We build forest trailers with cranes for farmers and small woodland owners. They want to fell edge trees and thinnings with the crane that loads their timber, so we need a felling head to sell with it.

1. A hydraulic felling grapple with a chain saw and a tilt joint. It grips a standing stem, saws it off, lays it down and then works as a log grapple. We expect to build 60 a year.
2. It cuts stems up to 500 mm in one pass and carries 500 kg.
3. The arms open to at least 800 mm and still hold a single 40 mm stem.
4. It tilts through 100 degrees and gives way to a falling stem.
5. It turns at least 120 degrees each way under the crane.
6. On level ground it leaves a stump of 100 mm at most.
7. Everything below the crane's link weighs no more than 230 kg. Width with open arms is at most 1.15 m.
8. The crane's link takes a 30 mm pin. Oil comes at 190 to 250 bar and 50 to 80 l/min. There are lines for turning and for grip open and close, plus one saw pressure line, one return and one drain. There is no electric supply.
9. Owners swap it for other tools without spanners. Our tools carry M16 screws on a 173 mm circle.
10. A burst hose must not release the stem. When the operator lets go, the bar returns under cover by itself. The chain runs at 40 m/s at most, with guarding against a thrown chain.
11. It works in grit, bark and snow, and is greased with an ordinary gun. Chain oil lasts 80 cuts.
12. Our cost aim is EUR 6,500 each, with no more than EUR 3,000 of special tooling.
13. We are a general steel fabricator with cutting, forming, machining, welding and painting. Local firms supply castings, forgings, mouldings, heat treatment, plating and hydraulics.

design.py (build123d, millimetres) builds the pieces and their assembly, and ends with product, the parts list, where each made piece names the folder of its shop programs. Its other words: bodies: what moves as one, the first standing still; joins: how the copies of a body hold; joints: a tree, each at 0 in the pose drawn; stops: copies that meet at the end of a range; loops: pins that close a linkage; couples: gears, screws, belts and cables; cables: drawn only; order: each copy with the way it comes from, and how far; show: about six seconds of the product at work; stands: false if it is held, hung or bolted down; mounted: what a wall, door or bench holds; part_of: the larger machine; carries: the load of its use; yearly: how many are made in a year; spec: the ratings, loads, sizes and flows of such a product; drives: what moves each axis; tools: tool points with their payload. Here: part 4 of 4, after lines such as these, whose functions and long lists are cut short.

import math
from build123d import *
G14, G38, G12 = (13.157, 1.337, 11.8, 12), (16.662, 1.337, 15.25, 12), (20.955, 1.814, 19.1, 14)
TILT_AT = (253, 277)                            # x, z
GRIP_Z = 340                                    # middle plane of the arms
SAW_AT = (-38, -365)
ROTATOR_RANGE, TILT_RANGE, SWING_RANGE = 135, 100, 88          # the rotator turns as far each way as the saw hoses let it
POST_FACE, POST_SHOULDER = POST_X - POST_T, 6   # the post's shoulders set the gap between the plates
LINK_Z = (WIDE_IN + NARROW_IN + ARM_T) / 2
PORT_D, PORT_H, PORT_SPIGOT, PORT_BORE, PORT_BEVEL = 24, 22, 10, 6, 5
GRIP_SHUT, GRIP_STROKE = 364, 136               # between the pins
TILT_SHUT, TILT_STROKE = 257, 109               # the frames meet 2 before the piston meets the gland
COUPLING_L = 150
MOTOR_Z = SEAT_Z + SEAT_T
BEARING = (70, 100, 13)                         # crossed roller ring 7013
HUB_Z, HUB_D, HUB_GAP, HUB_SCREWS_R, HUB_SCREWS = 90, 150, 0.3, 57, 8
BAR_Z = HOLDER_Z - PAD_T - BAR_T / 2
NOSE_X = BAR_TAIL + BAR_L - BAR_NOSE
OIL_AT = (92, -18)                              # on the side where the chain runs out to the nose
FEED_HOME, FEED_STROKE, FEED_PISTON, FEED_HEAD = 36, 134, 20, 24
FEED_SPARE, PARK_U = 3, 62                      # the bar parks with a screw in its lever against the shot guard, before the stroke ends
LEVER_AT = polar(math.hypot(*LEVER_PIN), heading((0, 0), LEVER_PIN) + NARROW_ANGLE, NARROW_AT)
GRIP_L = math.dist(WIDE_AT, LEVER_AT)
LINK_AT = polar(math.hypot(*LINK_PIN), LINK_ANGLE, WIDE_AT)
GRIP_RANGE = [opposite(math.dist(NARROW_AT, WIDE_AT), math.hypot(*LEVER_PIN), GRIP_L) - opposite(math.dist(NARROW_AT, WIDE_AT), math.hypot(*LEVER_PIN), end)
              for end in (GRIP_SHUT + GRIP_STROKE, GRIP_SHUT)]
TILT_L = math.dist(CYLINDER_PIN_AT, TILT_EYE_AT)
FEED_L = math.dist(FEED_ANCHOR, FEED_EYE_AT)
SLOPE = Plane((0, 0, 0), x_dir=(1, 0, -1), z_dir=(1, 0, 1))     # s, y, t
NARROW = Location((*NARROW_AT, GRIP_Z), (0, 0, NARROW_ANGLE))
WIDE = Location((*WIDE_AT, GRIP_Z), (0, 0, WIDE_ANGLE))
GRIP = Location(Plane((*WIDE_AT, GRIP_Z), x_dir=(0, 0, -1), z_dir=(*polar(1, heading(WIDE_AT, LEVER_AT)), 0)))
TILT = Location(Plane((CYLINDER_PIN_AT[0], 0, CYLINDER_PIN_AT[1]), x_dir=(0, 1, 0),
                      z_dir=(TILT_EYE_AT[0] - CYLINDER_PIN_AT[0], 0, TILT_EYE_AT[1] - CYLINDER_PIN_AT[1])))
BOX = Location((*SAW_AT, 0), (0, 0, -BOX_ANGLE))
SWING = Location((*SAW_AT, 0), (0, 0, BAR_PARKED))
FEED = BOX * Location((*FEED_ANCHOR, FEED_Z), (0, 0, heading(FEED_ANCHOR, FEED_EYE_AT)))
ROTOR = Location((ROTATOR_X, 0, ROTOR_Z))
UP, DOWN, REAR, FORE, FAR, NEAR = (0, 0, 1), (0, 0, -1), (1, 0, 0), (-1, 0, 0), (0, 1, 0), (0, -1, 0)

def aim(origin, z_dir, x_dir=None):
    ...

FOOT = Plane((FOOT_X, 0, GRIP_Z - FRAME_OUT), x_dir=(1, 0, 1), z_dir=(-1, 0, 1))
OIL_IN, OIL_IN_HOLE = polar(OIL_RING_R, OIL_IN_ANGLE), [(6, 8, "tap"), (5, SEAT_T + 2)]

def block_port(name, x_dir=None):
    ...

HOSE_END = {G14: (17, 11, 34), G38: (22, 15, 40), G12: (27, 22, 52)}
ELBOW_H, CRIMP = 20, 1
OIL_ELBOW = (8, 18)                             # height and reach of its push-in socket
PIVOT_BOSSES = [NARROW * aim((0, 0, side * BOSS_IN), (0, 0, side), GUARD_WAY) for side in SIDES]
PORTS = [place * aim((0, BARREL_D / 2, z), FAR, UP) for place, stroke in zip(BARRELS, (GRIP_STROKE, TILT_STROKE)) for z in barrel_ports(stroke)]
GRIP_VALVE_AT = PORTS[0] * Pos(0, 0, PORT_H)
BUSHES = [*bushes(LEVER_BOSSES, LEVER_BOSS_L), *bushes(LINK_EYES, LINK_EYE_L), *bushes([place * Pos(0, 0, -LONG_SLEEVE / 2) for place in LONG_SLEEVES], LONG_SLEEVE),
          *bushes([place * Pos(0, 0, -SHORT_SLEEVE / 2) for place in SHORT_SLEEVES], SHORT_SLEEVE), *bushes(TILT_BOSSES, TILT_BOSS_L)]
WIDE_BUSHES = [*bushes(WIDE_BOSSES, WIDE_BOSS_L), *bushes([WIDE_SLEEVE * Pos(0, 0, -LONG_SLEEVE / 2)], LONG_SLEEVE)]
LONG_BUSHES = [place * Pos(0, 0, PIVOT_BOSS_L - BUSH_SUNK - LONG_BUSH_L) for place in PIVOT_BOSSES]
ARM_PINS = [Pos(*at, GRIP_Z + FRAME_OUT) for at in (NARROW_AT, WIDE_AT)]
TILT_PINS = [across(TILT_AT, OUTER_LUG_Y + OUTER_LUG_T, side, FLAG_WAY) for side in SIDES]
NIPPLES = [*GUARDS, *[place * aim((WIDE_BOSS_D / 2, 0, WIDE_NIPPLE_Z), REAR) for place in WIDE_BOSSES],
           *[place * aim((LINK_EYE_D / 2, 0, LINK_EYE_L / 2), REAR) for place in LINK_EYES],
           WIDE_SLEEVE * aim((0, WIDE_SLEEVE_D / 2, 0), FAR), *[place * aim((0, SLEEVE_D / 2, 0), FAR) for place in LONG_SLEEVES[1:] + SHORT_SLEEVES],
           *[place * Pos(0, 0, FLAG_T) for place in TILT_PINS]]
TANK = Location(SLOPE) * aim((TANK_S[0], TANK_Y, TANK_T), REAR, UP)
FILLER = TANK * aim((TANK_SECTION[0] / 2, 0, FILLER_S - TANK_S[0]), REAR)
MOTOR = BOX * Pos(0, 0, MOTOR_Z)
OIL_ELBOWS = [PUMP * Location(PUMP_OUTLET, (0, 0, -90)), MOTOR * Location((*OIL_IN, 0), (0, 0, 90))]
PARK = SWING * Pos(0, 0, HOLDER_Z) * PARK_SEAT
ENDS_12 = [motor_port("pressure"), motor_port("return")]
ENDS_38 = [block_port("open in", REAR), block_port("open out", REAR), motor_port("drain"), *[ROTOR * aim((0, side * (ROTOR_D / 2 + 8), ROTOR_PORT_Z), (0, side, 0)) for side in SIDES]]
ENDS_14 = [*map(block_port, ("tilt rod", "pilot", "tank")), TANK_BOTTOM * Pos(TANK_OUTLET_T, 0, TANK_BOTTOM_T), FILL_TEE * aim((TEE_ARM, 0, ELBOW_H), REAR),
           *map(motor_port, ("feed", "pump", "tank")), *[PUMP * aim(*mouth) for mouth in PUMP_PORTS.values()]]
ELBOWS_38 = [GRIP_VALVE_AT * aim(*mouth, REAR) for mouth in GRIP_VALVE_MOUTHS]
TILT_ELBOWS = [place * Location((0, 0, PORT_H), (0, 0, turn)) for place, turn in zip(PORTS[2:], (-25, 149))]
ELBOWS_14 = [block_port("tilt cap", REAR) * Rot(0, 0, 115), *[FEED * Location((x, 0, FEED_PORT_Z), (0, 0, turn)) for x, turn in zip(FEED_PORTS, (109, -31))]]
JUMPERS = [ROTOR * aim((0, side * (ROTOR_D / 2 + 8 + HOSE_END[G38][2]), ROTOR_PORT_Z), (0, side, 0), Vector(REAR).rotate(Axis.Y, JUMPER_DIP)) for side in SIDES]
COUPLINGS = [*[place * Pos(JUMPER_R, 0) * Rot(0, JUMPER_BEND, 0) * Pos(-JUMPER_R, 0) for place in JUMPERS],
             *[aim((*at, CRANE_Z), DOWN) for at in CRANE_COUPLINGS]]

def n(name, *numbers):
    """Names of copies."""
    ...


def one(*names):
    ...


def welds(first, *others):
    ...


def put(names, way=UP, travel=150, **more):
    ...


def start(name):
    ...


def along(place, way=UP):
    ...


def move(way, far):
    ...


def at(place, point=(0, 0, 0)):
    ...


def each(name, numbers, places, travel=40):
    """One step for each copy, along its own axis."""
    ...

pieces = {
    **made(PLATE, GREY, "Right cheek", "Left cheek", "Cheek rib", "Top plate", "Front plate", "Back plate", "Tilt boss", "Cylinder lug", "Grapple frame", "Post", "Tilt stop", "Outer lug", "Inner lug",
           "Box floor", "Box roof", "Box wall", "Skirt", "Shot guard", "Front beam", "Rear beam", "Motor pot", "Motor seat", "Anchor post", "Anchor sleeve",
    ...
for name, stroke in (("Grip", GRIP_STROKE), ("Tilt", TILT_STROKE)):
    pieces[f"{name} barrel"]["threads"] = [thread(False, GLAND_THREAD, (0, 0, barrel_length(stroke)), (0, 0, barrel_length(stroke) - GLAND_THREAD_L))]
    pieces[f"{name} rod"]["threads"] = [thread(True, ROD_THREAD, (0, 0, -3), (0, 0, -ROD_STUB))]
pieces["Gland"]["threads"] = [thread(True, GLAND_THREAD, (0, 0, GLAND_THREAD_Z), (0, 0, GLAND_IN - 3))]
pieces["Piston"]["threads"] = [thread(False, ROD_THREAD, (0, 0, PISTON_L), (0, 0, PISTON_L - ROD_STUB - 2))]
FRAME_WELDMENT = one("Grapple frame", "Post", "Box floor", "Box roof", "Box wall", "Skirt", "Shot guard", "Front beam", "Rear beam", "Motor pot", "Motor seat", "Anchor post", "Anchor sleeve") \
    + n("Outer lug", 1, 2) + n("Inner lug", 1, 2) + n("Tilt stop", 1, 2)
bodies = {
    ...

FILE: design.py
    "tilt rod": n("Tilt rod") + [f"{name}-2" for name in ("Long sleeve", "Piston", "Piston seal")] + n("Guide ring", 3, 4) + n("Bush", 9, 10) + n("Grease nipple", 12),
    "bar": one("Swing hub", "Bearing outer ring", "Inner oil seal", "Outer oil seal", "Bar holder", "Tension lug", "Tension slider", "Tension screw", "Chain catcher", "Catcher screw", "Bar pad", "Saw bar", "Saw chain",
               "Bar clamp", "Feed pin", "Park screw", "Park nut") + n("Bar bolt", 1, 2) + n("Hub screw", *range(1, HUB_SCREWS + 1)),
    "sprocket": one("Motor shaft", "Key", "Sprocket", "Sprocket washer", "Sprocket screw"),
    "nose wheel": n("Nose wheel"),
    "feed barrel": n("Feed barrel") + n("Hose elbow 6", 2, 3),
    "feed rod": n("Feed rod"),
}

# Each bush with its place and its housing.
HOUSINGS = [(f"{name}-{k}", *seat) for name, places, housings in (
    ("Bush", BUSHES, [*n("Lever boss", 1, 2), *n("Link eye", 1, 2, 3, 4), *n("Long sleeve", 1, 1, 2, 2), *n("Short sleeve", 1, 1), *n("Tilt boss", 1, 2)]),
    ("Wide bush", WIDE_BUSHES, [*n("Wide boss", 1, 1, 2, 2), *n("Wide sleeve", 1, 1)]),
    ("Long bush", LONG_BUSHES, n("Pivot boss", 1, 2))) for k, seat in enumerate(zip(places, housings), 1)]
CHEEKS = one("Right cheek", "Left cheek")
# Welds are MAG: fillets, but bevelled on the cylinders' bases and rods, and plugs where a pin stands in its flag. Their beads aren't drawn
# Glands, pistons and all screws that have neither lock nut nor serrated head are set with thread locker, which isn't listed as a join
joins = [
    *welds("Hitch head plate-1", *n("Hook plate", 1, 2)), *welds("Hitch base-1", *n("Hitch side", 1, 2)), *welds("Hitch bar-1", *n("Hitch side", 1, 2)), ["Spring pin-1", "Hitch pin-1", "press"], ["Linch pin clip-1", "Hitch pin-1", "snap"],
    *[weld for k, name in enumerate(CHEEKS, 1) for weld in welds(name, *one("Top plate", "Front plate", "Back plate"), f"Cheek rib-{k}", f"Tilt boss-{k}", f"Tie hook-{k}")], *welds("Top plate-1", *n("Cylinder lug", 1, 2)),
    *welds("Left cheek-1", *one("Side guard", "Oil tank")), *welds("Oil tank-1", *one("Tank top", "Tank bottom", "Filler neck")), *welds("Accumulator cover-1", *n("Cover end", 1, 2)),
    *welds("Keeper plate-1", *one("Cylinder pin", "Parking socket")),
    *[[pin, f"Flag-{k}", "weld"] for k, pin in enumerate(one("Arm pin", "Wide arm pin") + n("Tilt pin", 1, 2), 1)],
    *welds("Grapple frame-1", *one("Post", "Front beam", "Rear beam"), *n("Outer lug", 1, 2), *n("Inner lug", 1, 2), *n("Tilt stop", 1, 2)),
    *welds("Box floor-1", *one("Skirt", "Box wall", "Shot guard", "Anchor post")), *welds("Box roof-1", *one("Box wall", "Shot guard", "Anchor sleeve", "Front beam", "Rear beam", "Motor pot")),
    *welds("Motor pot-1", *one("Motor seat", "Front beam", "Rear beam")), *welds("Back cover-1", "Hood side-1"), *welds("Bar holder-1", "Tension lug-1"),
    *[weld for k in (1, 2) for weld in welds(f"Narrow arm plate-{k}", f"Narrow arm rib-{k}", f"Pivot boss-{k}", f"Lever boss-{k}", "Narrow arm spacer-1")],
    *[[name, f"Nipple guard-{k}", "weld"] for k, name in enumerate(n("Pivot boss", 1, 2) + n("Lever boss", 1, 2), 1)],
    *[weld for k in (1, 2) for weld in welds(f"Wide arm plate-{k}", f"Wide arm rib-{k}", f"Wide boss-{k}", "Wide arm spacer-1") + welds(f"Fork plate-{k}", f"Wide boss-{k}", "Wide arm spacer-1")],
    *welds("Link-1", *n("Link eye", 1, 2)), *welds("Link-2", *n("Link eye", 3, 4)),
    *welds("Cylinder base-1", *one("Wide sleeve", "Grip barrel")), *welds("Grip barrel-1", *n("Port boss", 1, 2)), *welds("Grip rod-1", "Short sleeve-1"),
    *welds("Cylinder base-2", "Long sleeve-1", "Tilt barrel-1"), *welds("Tilt barrel-1", *n("Port boss", 3, 4)), *welds("Tilt rod-1", "Long sleeve-2"),
    *[[bush, housing, "press"] for bush, place, housing in HOUSINGS],
    *[join for k in (1, 2) for join in ([f"Wiper-{k}", f"Gland-{k}", "press"], [f"Grease seal-{k}", f"Pivot boss-{k}", "press"])],
    ["Bearing outer ring-1", "Swing hub-1", "press"], ["Bearing inner ring-1", "Motor seat-1", "press"], ["Circlip-1", "Motor seat-1", "snap"],
    *[[f"Rotator hose-{k}", end, "crimp"] for k, ends in ((1, ("Hose end 10-4", "Sleeved coupling-1")), (2, ("Hose end 10-5", "Coupling 10-1"))) for end in ends],
]


def hinge(name, on, moves, point, axis=UP, **more):
    return {"name": name, "type": "hinge", "on": on, "moves": moves, "at": list(point), "axis": list(axis), **more}


def slide(name, place, way, span):
    return {"name": f"{name} stroke", "type": "slide", "on": f"{name} barrel", "moves": f"{name} rod", "at": at(place), "axis": list(along(place, way)), "range": span}


joints = [
    hinge("rotator", "crane", "tilt frame", at(ROTOR), range=[-ROTATOR_RANGE, ROTATOR_RANGE]),
    hinge("tilt", "tilt frame", "grapple", (TILT_AT[0], 0, TILT_AT[1]), NEAR, range=[0, TILT_RANGE]),
    hinge("tilt cylinder", "tilt frame", "tilt barrel", at(TILT), NEAR),
    slide("tilt", TILT, UP, [TILT_SHUT - TILT_L, 0]),
    hinge("grip", "grapple", "narrow arm", at(NARROW), range=GRIP_RANGE),
    hinge("wide arm", "grapple", "wide arm", at(WIDE)),
    *[hinge(name, "narrow arm", name, (*LEVER_AT, GRIP_Z + side * LINK_Z)) for name, side in (("lower link", -1), ("upper link", 1))],
    hinge("grip cylinder", "grapple", "grip barrel", at(GRIP)),
    slide("grip", GRIP, UP, [GRIP_SHUT - GRIP_L, GRIP_SHUT + GRIP_STROKE - GRIP_L]),
    hinge("bar swing", "grapple", "bar", (*SAW_AT, HUB_Z + BEARING[2]), range=[0, SWING_RANGE]),
    hinge("feed cylinder", "grapple", "feed barrel", at(FEED)),
    slide("feed", FEED, REAR, [FEED_SPARE - FEED_STROKE, 0]),
    hinge("chain", "grapple", "sprocket", (*SAW_AT, MOTOR_Z)),
    hinge("nose wheel", "bar", "nose wheel", at(SWING, (NOSE_X, 0, BAR_Z))),
]
loops = [
    {"between": ["tilt rod", "grapple"], "at": at(TILT, (0, 0, TILT_L)), "axis": list(NEAR)},
    {"between": ["grip rod", "narrow arm"], "at": [*LEVER_AT, GRIP_Z], "axis": list(UP)},
    *[{"between": [name, "wide arm"], "at": [*LINK_AT, GRIP_Z + side * LINK_Z], "axis": list(UP)} for name, side in (("lower link", -1), ("upper link", 1))],
    {"between": ["feed rod", "bar"], "at": at(FEED, (FEED_L, 0, 0)), "axis": list(UP)},
]

BOX_U, BOX_V = along(BOX, REAR), along(BOX, FAR)
TO_FRONT = move(BOX_U, -300)


def press_bushes(housing):
    """Each bush goes in from its own end."""
    seats = [(bush, place) for bush, place, name in HOUSINGS if name == housing]
    return [put(bush, along(place, way), 65) for (bush, place), way in zip(seats[::-1], (UP, DOWN))]


def nipples(*numbers):
    return each("Grease nipple", numbers, [NIPPLES[k - 1] for k in numbers])


def cylinder_steps(k, name, place, eye, nipple, base_eye, base_nipple, fittings):
    """The port bosses are welded on before the bore is honed, and the base after."""
    out, back, side = along(place), along(place, DOWN), along(place, FAR)
    barrel_name, rod_name = f"{name.title()} barrel-1", f"{name.title()} rod-1"
    return [
        {"group": f"{name} gland", "steps": [start(f"Gland-{k}"), put(f"Rod seal-{k}", out, 30), put(f"Wiper-{k}", out, 20), put(f"Back-up ring-{k}", back, 30), put(f"Gland O-ring-{k}", back, 30)]},
        {"group": f"{name} piston", "steps": [start(f"Piston-{k}"), put(f"Guide ring-{2 * k - 1}", back, 40), put(f"Piston seal-{k}", out, 40), put(f"Guide ring-{2 * k}", out, 40)]},
        {"group": f"{name} rod", "steps": [start(rod_name), put(eye, out, 60), *press_bushes(eye), *nipples(nipple), put(f"@{name} gland", back, 260), put(f"@{name} piston", back, 60)]},
        {"group": f"{name} cylinder", "steps": [start(barrel_name), put(n("Port boss", 2 * k - 1, 2 * k), side, 30), put(f"Cylinder base-{k}", back, 40), put(base_eye, back, 60),
                                                *press_bushes(base_eye), put(base_nipple, side, 40), put(f"@{name} rod", out, 260), *fittings]},
    ]


def flagged(pin, k, place):
    return {"group": f"pin {k}", "steps": [start(pin), put(f"Flag-{k}", along(place), 30)]}


NARROW_WAY = [along(place, REAR) for place in PIVOT_BOSSES][0]
# The lever pin goes in before the pivot pins, while the linkage is slid toward the motor end, clear of the frame's top.
# In service it comes out with the arms shut; the tilt cylinder's rod pin comes out once the two tilt pins are drawn.
FRAME_ASIDE = {name: [-20, 45, 0] for name in FRAME_WELDMENT}
order = [
    start("Box floor-1"), put("Skirt-1", DOWN), put("Anchor post-1"), put("Box wall-1"), put("Shot guard-1"),
    {"group": "roof", "steps": [start("Box roof-1"), put("Anchor sleeve-1", DOWN)]}, put("@roof"),
    {"group": "pot", "steps": [start("Motor seat-1"), put("Motor pot-1")]}, put("@pot", UP, 200), put("Rear beam-1"), put("Front beam-1"),
    {"group": "frame", "steps": [start("Grapple frame-1"), put("Post-1", FORE), put(n("Tilt stop", 1, 2), SLOPE.z_dir, 30), put(n("Inner lug", 1, 2), REAR, 200), put(n("Outer lug", 1, 2), REAR, 200)]}, put("@frame", UP, 300),
    put(n("Grommet", 1, 2), FOOT.z_dir, 30),

    {"group": "wide arm", "steps": [start("Wide arm spacer-1"), put(n("Fork plate", 1, 2), along(WIDE, REAR)), put("Wide boss-1", DOWN), put("Wide boss-2"), put("Wide arm plate-1", DOWN), put("Wide arm plate-2"),
                                    put("Wide arm rib-1", DOWN), put("Wide arm rib-2"), *press_bushes("Wide boss-1"), *press_bushes("Wide boss-2"), *nipples(5, 6)]},
    *[{"group": f"link {k}", "steps": [start(f"Link-{k}"), put(n("Link eye", 2 * k - 1, 2 * k)), *press_bushes(f"Link eye-{2 * k - 1}"), *press_bushes(f"Link eye-{2 * k}"), *nipples(5 + 2 * k, 6 + 2 * k)]}
      for k in (1, 2)],
    {"group": "wide side", "steps": [start("@wide arm"), put(["@link 1"], NEAR), put(["@link 2"], NEAR), put("Link pin-1", DOWN), put("Link pin-2"), put("Lock nut-5", UP, 30), put("Lock nut-6", DOWN, 30)]},
    *cylinder_steps(1, "grip", GRIP, "Short sleeve-1", 13, "Wide sleeve-1", "Grease nipple-11",
                    [put("Grip check valve-1", along(GRIP_VALVE_AT), 40), put(n("Banjo bolt", 1, 2), along(GRIP_VALVE_AT), 60), *each("Hose elbow 10", (1, 2), ELBOWS_38)]),
    {"group": "narrow arm", "steps": [start("Narrow arm spacer-1"), put("Narrow arm plate-1", DOWN), put("Narrow arm plate-2"), put("Narrow arm rib-1", DOWN), put("Narrow arm rib-2"),
                                      put(["Pivot boss-1", "Lever boss-1"], DOWN), put(["Pivot boss-2", "Lever boss-2"]), put(n("Nipple guard", 1, 2, 3, 4), NARROW_WAY, 60),
                                      *[step for name in n("Pivot boss", 1, 2) + n("Lever boss", 1, 2) for step in press_bushes(name)], put("Grease seal-1", UP, 20), put("Grease seal-2", DOWN, 20), *nipples(1, 2, 3, 4)]},
    put("@wide side", FAR, 700), put("@grip cylinder", NEAR, 700), put("@narrow arm", NEAR, 500),
    put("Lever pin-1", UP, 220, aside=FRAME_ASIDE), put("Pin washer-1", NEAR, 80), put("Pin screw-1", DOWN, 30, aside=FRAME_ASIDE),
    put(n("Thrust washer", 1, 2), NEAR, 100), put(n("Wide thrust washer", 1, 2), FAR, 100),
    flagged("Arm pin-1", 1, ARM_PINS[0]), flagged("Wide arm pin-1", 2, ARM_PINS[1]), put("@pin 1", UP, 260), put("@pin 2", UP, 260), put(n("Button screw", 1, 2), UP, 30),

    {"put": one("Feed barrel", "Feed rod"), "turn": {"at": at(FEED, (FEED_L - 65, 0, 0)), "axis": list(UP), "angle": 14}, "path": [move(BOX_V, 155), TO_FRONT]}, put("Anchor screw-1", UP, 95),
    {"group": "hub", "steps": [start("Swing hub-1"), put(one("Bearing inner ring", "Bearing outer ring"), DOWN, 40), put(one("Inner oil seal", "Outer oil seal"), UP, 20)]},
    {"put": ["@hub"], "path": [[0, 0, -28], TO_FRONT]}, put("Circlip-1", DOWN),
    {"group": "holder", "steps": [start("Bar holder-1"), put("Tension lug-1", UP, 40), put("Tension slider-1", UP, 40), put("Tension screw-1", along(SWING, REAR), 100),
                                  put("Park nut-1", along(PARK), 30), put("Park screw-1", along(PARK), 30)]},
    {"put": ["@holder"], "path": [[0, 0, -9], TO_FRONT]}, put(n("Hub screw", *range(1, HUB_SCREWS + 1)), DOWN, 80),
    put("Feed pin-1", UP, 100), put("Chain catcher-1", DOWN, 80), put("Catcher screw-1", DOWN, 90), put("Oil elbow-2", UP, 150),
    {"group": "motor", "steps": [{"put": one("Saw motor", "Motor shaft")}, put("Key-1", BOX_U, 30), put(n("Hose end 12", 1, 2) + n("Hose end 10", 3) + n("Hose end 6", 6, 7, 8), BOX_V, 30)]},
    put("@motor", UP, 250), put(n("Motor screw", 1, 2), UP, 120), put("Sprocket-1", DOWN, 100), put("Sprocket washer-1", DOWN, 80), put("Sprocket screw-1", DOWN, 80),
    {"put": ["Bar pad-1"], "path": [[0, 0, -10], TO_FRONT]}, {"put": one("Saw bar", "Nose wheel"), "path": [[0, 0, -6], TO_FRONT]}, {"put": ["Saw chain-1"], "in_place": "wound"},
    {"put": ["Bar clamp-1"], "path": [[0, 0, -2], TO_FRONT]}, put(n("Bar bolt", 1, 2), DOWN, 80),
    {"group": "pump", "steps": [start("Oil pump-1"), put("Oil elbow-1", UP, 30), *each("Hose end 6", (9, 10, 11), ENDS_14[8:])]},
    {"put": ["@pump"], "path": [move(UP, 14), move(BOX_U, 200)]}, {"put": n("Pump screw", 1, 2), "path": [move(UP, 42), move(BOX_V, 60), move(BOX_U, 200)]}, put(n("Hose elbow 6", 2, 3), UP, 30), put("Roof lid-1", UP, 40), put(n("Flange screw", 4, 5), UP, 20),
    {"group": "hood", "steps": [start("Back cover-1"), put("Hood side-1", along(BOX, NEAR), 40)]}, put("@hood", BOX_U, 200), put(n("Flange screw", 1, 2, 3), BOX_U, 30),

    *cylinder_steps(2, "tilt", TILT, "Long sleeve-2", 12, "Long sleeve-1", "Angled nipple-1", [put(n("Tilt elbow", 1, 2), along(TILT, FAR), 30)]),
    put("@tilt cylinder", REAR, 200), put("Rod pin-1", NEAR, 160), put("Pin washer-2", FAR, 40), put("Pin screw-2", FAR, 40),
    {"group": "tank", "steps": [start("Oil tank-1"), put("Tank top-1", along(TANK, DOWN), 30), put("Tank bottom-1", along(TANK), 30), put("Filler neck-1", along(FILLER), 30)]},
    {"group": "left side", "steps": [start("Left cheek-1"), put(["Tilt boss-2", "Cheek rib-2"], NEAR), put("@tank", NEAR), put(["Side guard-1", "Tie hook-2"], FAR, 80)]},
    {"group": "right side", "steps": [start("Right cheek-1"), put(["Tilt boss-1", "Cheek rib-1"], FAR), put("Tie hook-1", NEAR, 40)]},
    {"group": "valves", "steps": [start("Valve block-1"), put(one("Relief valve", "Float valve"), FORE, 70), put(n("Block plug", 1, 2), FAR, 20)]},
    {"group": "top", "steps": [start("Top plate-1"), put(n("Cylinder lug", 1, 2), DOWN, 60)]},
    {"group": "tilt frame", "steps": [start("@left side"), put("@top"), put("Front plate-1", FORE), put("@right side", NEAR), put("Back plate-1", SLOPE.z_dir), *press_bushes("Tilt boss-1"), *press_bushes("Tilt boss-2"),
                                      put("Filler cap-1", along(FILLER), 30), {"put": ["Hose end 6-4"], "path": [move(along(TANK), 12), move(NEAR, 75), move(DOWN, 300)]}, {"put": ["@valves"], "path": [[-10, 0, -10], [0, 85, 0], [0, 0, -300]]},
                                      put(n("Block screw", 1, 2), REAR, 30), put("Sequence valve-1", NEAR, 70), put(n("Hose end 10", 2) + n("Hose end 6", 2), DOWN, 200),
                                      {"put": ["Hose end 6-3"], "path": [move(DOWN, 15), [-5, 8, 0], move(DOWN, 200)]},
                                      *[{"put": [copy], "path": [move(UP, 15), [x, y, 0], move(UP, 200)]} for copy, x, y in (("Hose end 6-1", 20, 12), ("Hose elbow 6-1", 0, 45), ("Hose end 10-1", -10, 0))],
                                      put("Window trim-1", SLOPE.z_dir, 30)]},
    put("@tilt frame", UP, 450), put(n("Thrust washer", 3, 4), DOWN, 70),
    *[flagged(f"Tilt pin-{k}", k + 2, place) for k, place in enumerate(TILT_PINS, 1)], put("@pin 3", NEAR), put("@pin 4", FAR), put("Flag screw-2", NEAR, 30), put("Flag screw-3", FAR, 30), *nipples(14, 15),
    {"group": "keeper", "steps": [start("Cylinder pin-1"), put("Keeper plate-1", FAR, 30), put("Parking socket-1", FAR, 40)]}, put("@keeper", FAR, 250), put("Flag screw-1", FAR, 30),
    {"group": "accumulator", "steps": [start("Accumulator cover-1"), put(n("Cover end", 1, 2), FAR), put("Accumulator-1", FAR), put("Neck nut-1", SLOPE.z_dir, 40), put("Fill tee-1", SLOPE.z_dir, 30), put("Hose end 6-5", FAR, 30)]},
    put("@accumulator", NEAR), put(n("Cover screw", 1, 2, 3), NEAR, 30),

    {"group": "hitch", "steps": [start("Hitch base-1"), put("Hitch side-1", NEAR, 40), put("Hitch side-2", FAR, 40), put("Hitch bar-1", FAR, 250)]}, put("@hitch"),
    put(n("Hitch screw", 1, 2, 3, 4), UP, 100),
    {"group": "hitch head", "steps": [start("Hitch head plate-1"), put(n("Hook plate", 1, 2), DOWN, 80)]},
    *[{"group": f"jumper {k}", "steps": [start(f"Rotator hose-{k}"), put(f"Hose end 10-{k + 3}", along(JUMPERS[k - 1], DOWN), 40), put(coupling, along(COUPLINGS[k - 1]), 40)]}
      for k, coupling in enumerate(one("Sleeved coupling", "Coupling 10"), 1)],
    {"group": "rotator", "steps": [{"put": one("Rotator stator", "Rotator rotor")}, put("@hitch head", DOWN, 80), put(n("Lock nut", 1, 2), FORE, 80), put(n("Lock nut", 3, 4), REAR, 80),
                                   put(n("Rotor bolt", 1, 2, 3, 4), DOWN, 90)]},
    {"put": ["@rotator"], "path": [[45, 0, 0], [0, 0, 200]]}, {"group": "hitch pin", "steps": [start("Hitch pin-1"), put("Spring pin-1", REAR, 20)]}, put("@hitch pin", FAR, 270), put(one("Linch pin", "Linch pin clip"), UP, 60),
    put("@jumper 1", NEAR, 30), put("@jumper 2", FAR, 30), put(n("Coupling 10", 2) + n("Coupling 12", 1, 2), REAR, 200),
]


def mouth(copy):
    """Body, place and outward direction of a fitting's open end."""
    name, k = copy.rsplit("-", 1)
    places, size = FITTINGS[name]
    place, length = places[int(k) - 1], HOSE_END[size][2]
    end = place * (aim((length, 0, ELBOW_H), REAR) if "elbow" in name else Pos(0, 0, length))
    return next(body for body in bodies if copy in bodies[body]), at(end), along(end)


def coupled(k):
    end = COUPLINGS[k - 1] * Pos(0, 0, COUPLING_L)
    return "tilt frame" if k < 3 else "crane", at(end), along(end)


def oil_socket(k):
    return "grapple", at(OIL_ELBOWS[k - 1], (OIL_ELBOW[1], 0, OIL_ELBOW[0])), along(OIL_ELBOWS[k - 1], REAR)


def hose(d, first, last, *runs):
    """From one mouth to another, through the places of each run (body, places)."""
    stops = [first[:2], *[(body, place) for body, *places in runs for place in places], last[:2]]
    chords = [Vector(b[1]) - Vector(a[1]) for a, b in zip(stops, stops[1:])]
    ways = [Vector(first[2]), *[(a / a.length**2 + b / b.length**2).normalized() for a, b in zip(chords, chords[1:])], -Vector(last[2])]
    return {"d": d, "finish": "black rubber hose", "through": [[body, list(place), list(way)] for (body, place), way in zip(stops, ways)]}


FITTINGS = {"Hose end 12": (ENDS_12, G12), "Hose end 10": (ENDS_38, G38), "Hose end 6": (ENDS_14, G14), "Hose elbow 10": (ELBOWS_38, G38), "Hose elbow 6": (ELBOWS_14, G14),
            "Tilt elbow": (TILT_ELBOWS, G14)}
DN12, DN10, DN6, OIL_LINE = HOSE_END[G12][1], HOSE_END[G38][1], HOSE_END[G14][1], 6
# The head has no electrics. The carrier gives oil at 190 to 250 bar and 50 to 80 l/min, and stops the head by centring its valves.
#   grip close, grip open (DN10): through the rotator and the couplings to the check valve on the grip cylinder, which holds the grip if a line leaks or bursts
#   rotator: the crane's own four hoses, which end in the ports on the stator's top, aren't drawn
#   tilt up (DN6): with the arms fully open, the open line shuts the float valve and fills the cap side through the sequence valve
#   tilt free (DN6): a pulse of saw pressure opens the float valve, whose detent keeps it open until the next tilt-up; the head falls and floats with the bar home
#   tank (DN6): both sides of the tilt cylinder and its relief valve empty into the saw's return, at the motor's port block
#   saw pressure, saw return (DN12) and motor drain (DN10): the three extra lines from the crane, whose saw valve is open to tank in neutral; only the motor's case is on the drain
#   bar feed (DN6): from the feed valve on the motor to the feed cylinder's rod side; the accumulator on its cap side brings the bar home
#     (at the fill tee that side is bled, and pumped up to 12.5 bar with the bar parked, which leaves 60 ml in reserve)
#   chain oil (DN6, 6 mm line): tank, dosing pump worked by saw pressure, motor seat, the hub's ring groove, bar holder, bar
cables = [
    # saw pressure; like the return and the drain it slides in through the window from its loop outside, by up to 80 mm as the head drops
    hose(DN12, coupled(3), mouth("Hose end 12-1"),
         ("crane", (199, -129, 994)),
         ("tilt frame", (258, -257, 808), (394, -271, 695), (475, -170, 628), (446, -53, 586), (337, -3, 540), (251, -38, 466), (237, -51, 432), (226, -85, 331)),
         ("grapple", (201, -81, 274), (186, -82, 256), (113, -235, 175))),
    # saw return
    hose(DN12, coupled(4), mouth("Hose end 12-2"),
         ("crane", (219, -83, 999)),
         ("tilt frame", (302, -209, 801), (414, -192, 743), (466, -105, 669), (428, -50, 603), (346, -43, 554), (244, -72, 484), (218, -76, 415), (208, -99, 332)),
         ("grapple", (200, -118, 256), (177, -152, 206), (144, -217, 187))),
    # drain, from the motor's case
    hose(DN10, coupled(5), mouth("Hose end 10-3"),
         ("crane", (261, 75, 999)),
         ("tilt frame", (329, 157, 819), (415, 89, 698), (381, 10, 617), (271, -32, 575), (221, -52, 533), (195, -74, 404), (198, -83, 314)),
         ("grapple", (183, -111, 260), (159, -157, 214), (129, -233, 208))),
    # grip close, round the tilt pin to the check valve
    hose(DN10, coupled(1), mouth("Hose elbow 10-1"),
         ("tilt frame", (387, -207, 606), (432, -169, 623), (431, -101, 652), (365, -45, 644), (289, -39, 542), (313, -36, 419), (339, -77, 326)),
         ("grapple", (243, -74, 192), (176, -48, 217), (149, -29, 253)),
         ("grip barrel", (132, 44, 297))),
    # grip open, to the valve block
    hose(DN10, coupled(2), mouth("Hose end 10-1"), ("tilt frame", (378, 186, 588), (402, 102, 594), (391, 59, 613), (353, -7, 618), (325, -63, 570))),
    # grip open, on round the tilt pin to the check valve
    hose(DN10, mouth("Hose end 10-2"), mouth("Hose elbow 10-2"),
         ("tilt frame", (318, -85, 314)), ("grapple", (230, -102, 215), (206, -108, 216), (144, -116, 253), (113, -92, 313)), ("grip barrel", (120, -11, 373))),
    # tilt up
    hose(DN6, mouth("Hose elbow 6-1"), mouth("Tilt elbow-1"), ("tilt frame", (269, -56, 480), (260, -36, 504))),
    # the tilt cylinder's rod side
    hose(DN6, mouth("Hose end 6-1"), mouth("Tilt elbow-2"), ("tilt frame", (278, -70, 544), (283, -23, 566)), ("tilt barrel", (282, 24, 532))),
    # tank, from the valve block to the saw's return
    hose(DN6, mouth("Hose end 6-3"), mouth("Hose end 6-8"), ("tilt frame", (279, -107, 301)), ("grapple", (215, -152, 167), (201, -219, 161), (112, -276, 238))),
    # saw pressure, to the oil pump
    hose(DN6, mouth("Hose end 6-7"), mouth("Hose end 6-9"), ("grapple", (86, -247, 196), (107, -159, 183))),
    # saw pressure, on to the float valve
    hose(DN6, mouth("Hose end 6-10"), mouth("Hose end 6-2"), ("grapple", (266, -70, 216))),
    # bar feed
    hose(DN6, mouth("Hose end 6-6"), mouth("Hose elbow 6-3"), ("grapple", (77, -226, 174))),
    # bar return, from the accumulator
    hose(DN6, mouth("Hose end 6-5"), mouth("Hose elbow 6-2"),
         ("tilt frame", (270, -43, 562), (295, 15, 522), (312, 21, 443), (303, -88, 354), (308, -103, 338)), ("grapple", (267, -121, 195))),
    # chain oil, from the tank
    hose(DN6, mouth("Hose end 6-4"), mouth("Hose end 6-11"), ("tilt frame", (319, 100, 316)), ("grapple", (237, 98, 193), (202, 75, 179))),
    # chain oil, to the motor's seat
    hose(OIL_LINE, oil_socket(1), oil_socket(2), ("grapple", (105, -120, 203), (62, -250, 186), (53, -277, 151))),
]
product = {
    "name": "Hydraulic felling grapple with chain saw and tilt joint",
    "yearly": 60,
    "pieces": pieces,
    "bodies": bodies,
    "joins": joins,
    "joints": joints,
    "loops": loops,
    "stops": [{"joint": "tilt", "at": 0, "between": one("Tilt stop", "Right cheek")}, {"joint": "bar swing", "at": 0, "between": one("Park screw", "Shot guard")}],
    "couples": [{"follows": "nose wheel", "drive": "chain", "between": ["Nose wheel-1", "Sprocket-1"], "belt": "Saw chain-1"}],
    # Rated at 190 bar and peak at 250 bar. The tilt cylinder gives 2.9 kNm at the top; the head drops by its own weight.
    # The grip closes from 920 to 30 mm; the chain runs at 31 m/s on 80 l/min.
    # A 500 mm stem in the arms lies from 175 to 675 mm off the saw's axis; the holder ends at 158, and a new chain reaches 729.
    # The feed works on 80 bar against the accumulator's 13 to 27: rated is its torque at the end of the swing, peak its most.
    "drives": [
        {"joint": "rotator", "by": one("Rotator stator", "Rotator rotor"), "rated": 830, "peak": 1100, "speed": 150},
        {"joint": "tilt stroke", "by": ["Tilt barrel-1", "Piston-2"], "rated": 59000, "peak": 77900, "speed": 95},
        {"joint": "grip stroke", "by": ["Grip barrel-1", "Piston-1"], "rated": 59000, "peak": 77900, "speed": 90},
        {"joint": "bar swing", "by": one("Feed barrel", "Feed rod"), "rated": 95, "peak": 320, "speed": 60},
        {"joint": "chain", "by": one("Saw motor", "Motor shaft"), "rated": 28, "peak": 37, "speed": 46000},
    ],
    "tools": [{"on": "Post-1", "at": [POST_FACE - 150, -11, GRIP_Z], "payload_kg": 500}],
    "carries": [{"on": n("Narrow arm plate", 1, 2) + n("Wide arm plate", 1, 2), "newtons": 4900}],
    "cables": cables,
    "order": order,
    "show": [
        {"move": {"grip stroke": -80}, "seconds": 1},
        {"move": {"grip stroke": 0}, "seconds": 1},
        {"move": {"bar swing": 87, "chain": 2880}, "seconds": 1.3, "steady": True},
        {"move": {"bar swing": 0}, "seconds": 0.7},
        {"move": {"tilt stroke": -104, "rotator": 45}, "seconds": 1.5},
        {"move": {"tilt stroke": 0, "rotator": 0}, "seconds": 1},
    ],
    "stands": False,
    "mounted": bodies["crane"],
    "part_of": "forestry crane",
    "spec": {
        "grams": 170000 + 23000 + 16000,
        "loads": [{"in": copy, "bar": 250} for copy in one("Grip barrel", "Tilt barrel", "Valve block")],
        "work": [{"drive": "tilt stroke", "by": "fluid", "out": "tilt", "travel": TILT_RANGE, "rated": 59000},
                 {"drive": "grip stroke", "by": "fluid", "out": "grip", "travel": round(GRIP_RANGE[1] - GRIP_RANGE[0]), "rated": 59000}],
        "flows": [*[{"of": "hydraulic oil", "bar": 250, "in": at(place, (0, 0, PORT_H - 2)), "out": at(place, (0, 0, -8)), "bore": 5} for place in PORTS],
                  *[{"of": "hydraulic oil", "bar": 250, "in": at(block_port(a), (0, 0, -2)), "out": at(block_port(b), (0, 0, -2)), "bore": bore}
                    for a, b, bore in (("open in", "open out", 7), ("tilt rod", "tank", 2.5))],
                  {"of": "chain oil", "bar": 5, "in": at(MOTOR, (*OIL_IN, -10)), "out": at(SWING, (*OIL_AT, BAR_Z)), "bore": 1.5}],
    },
}
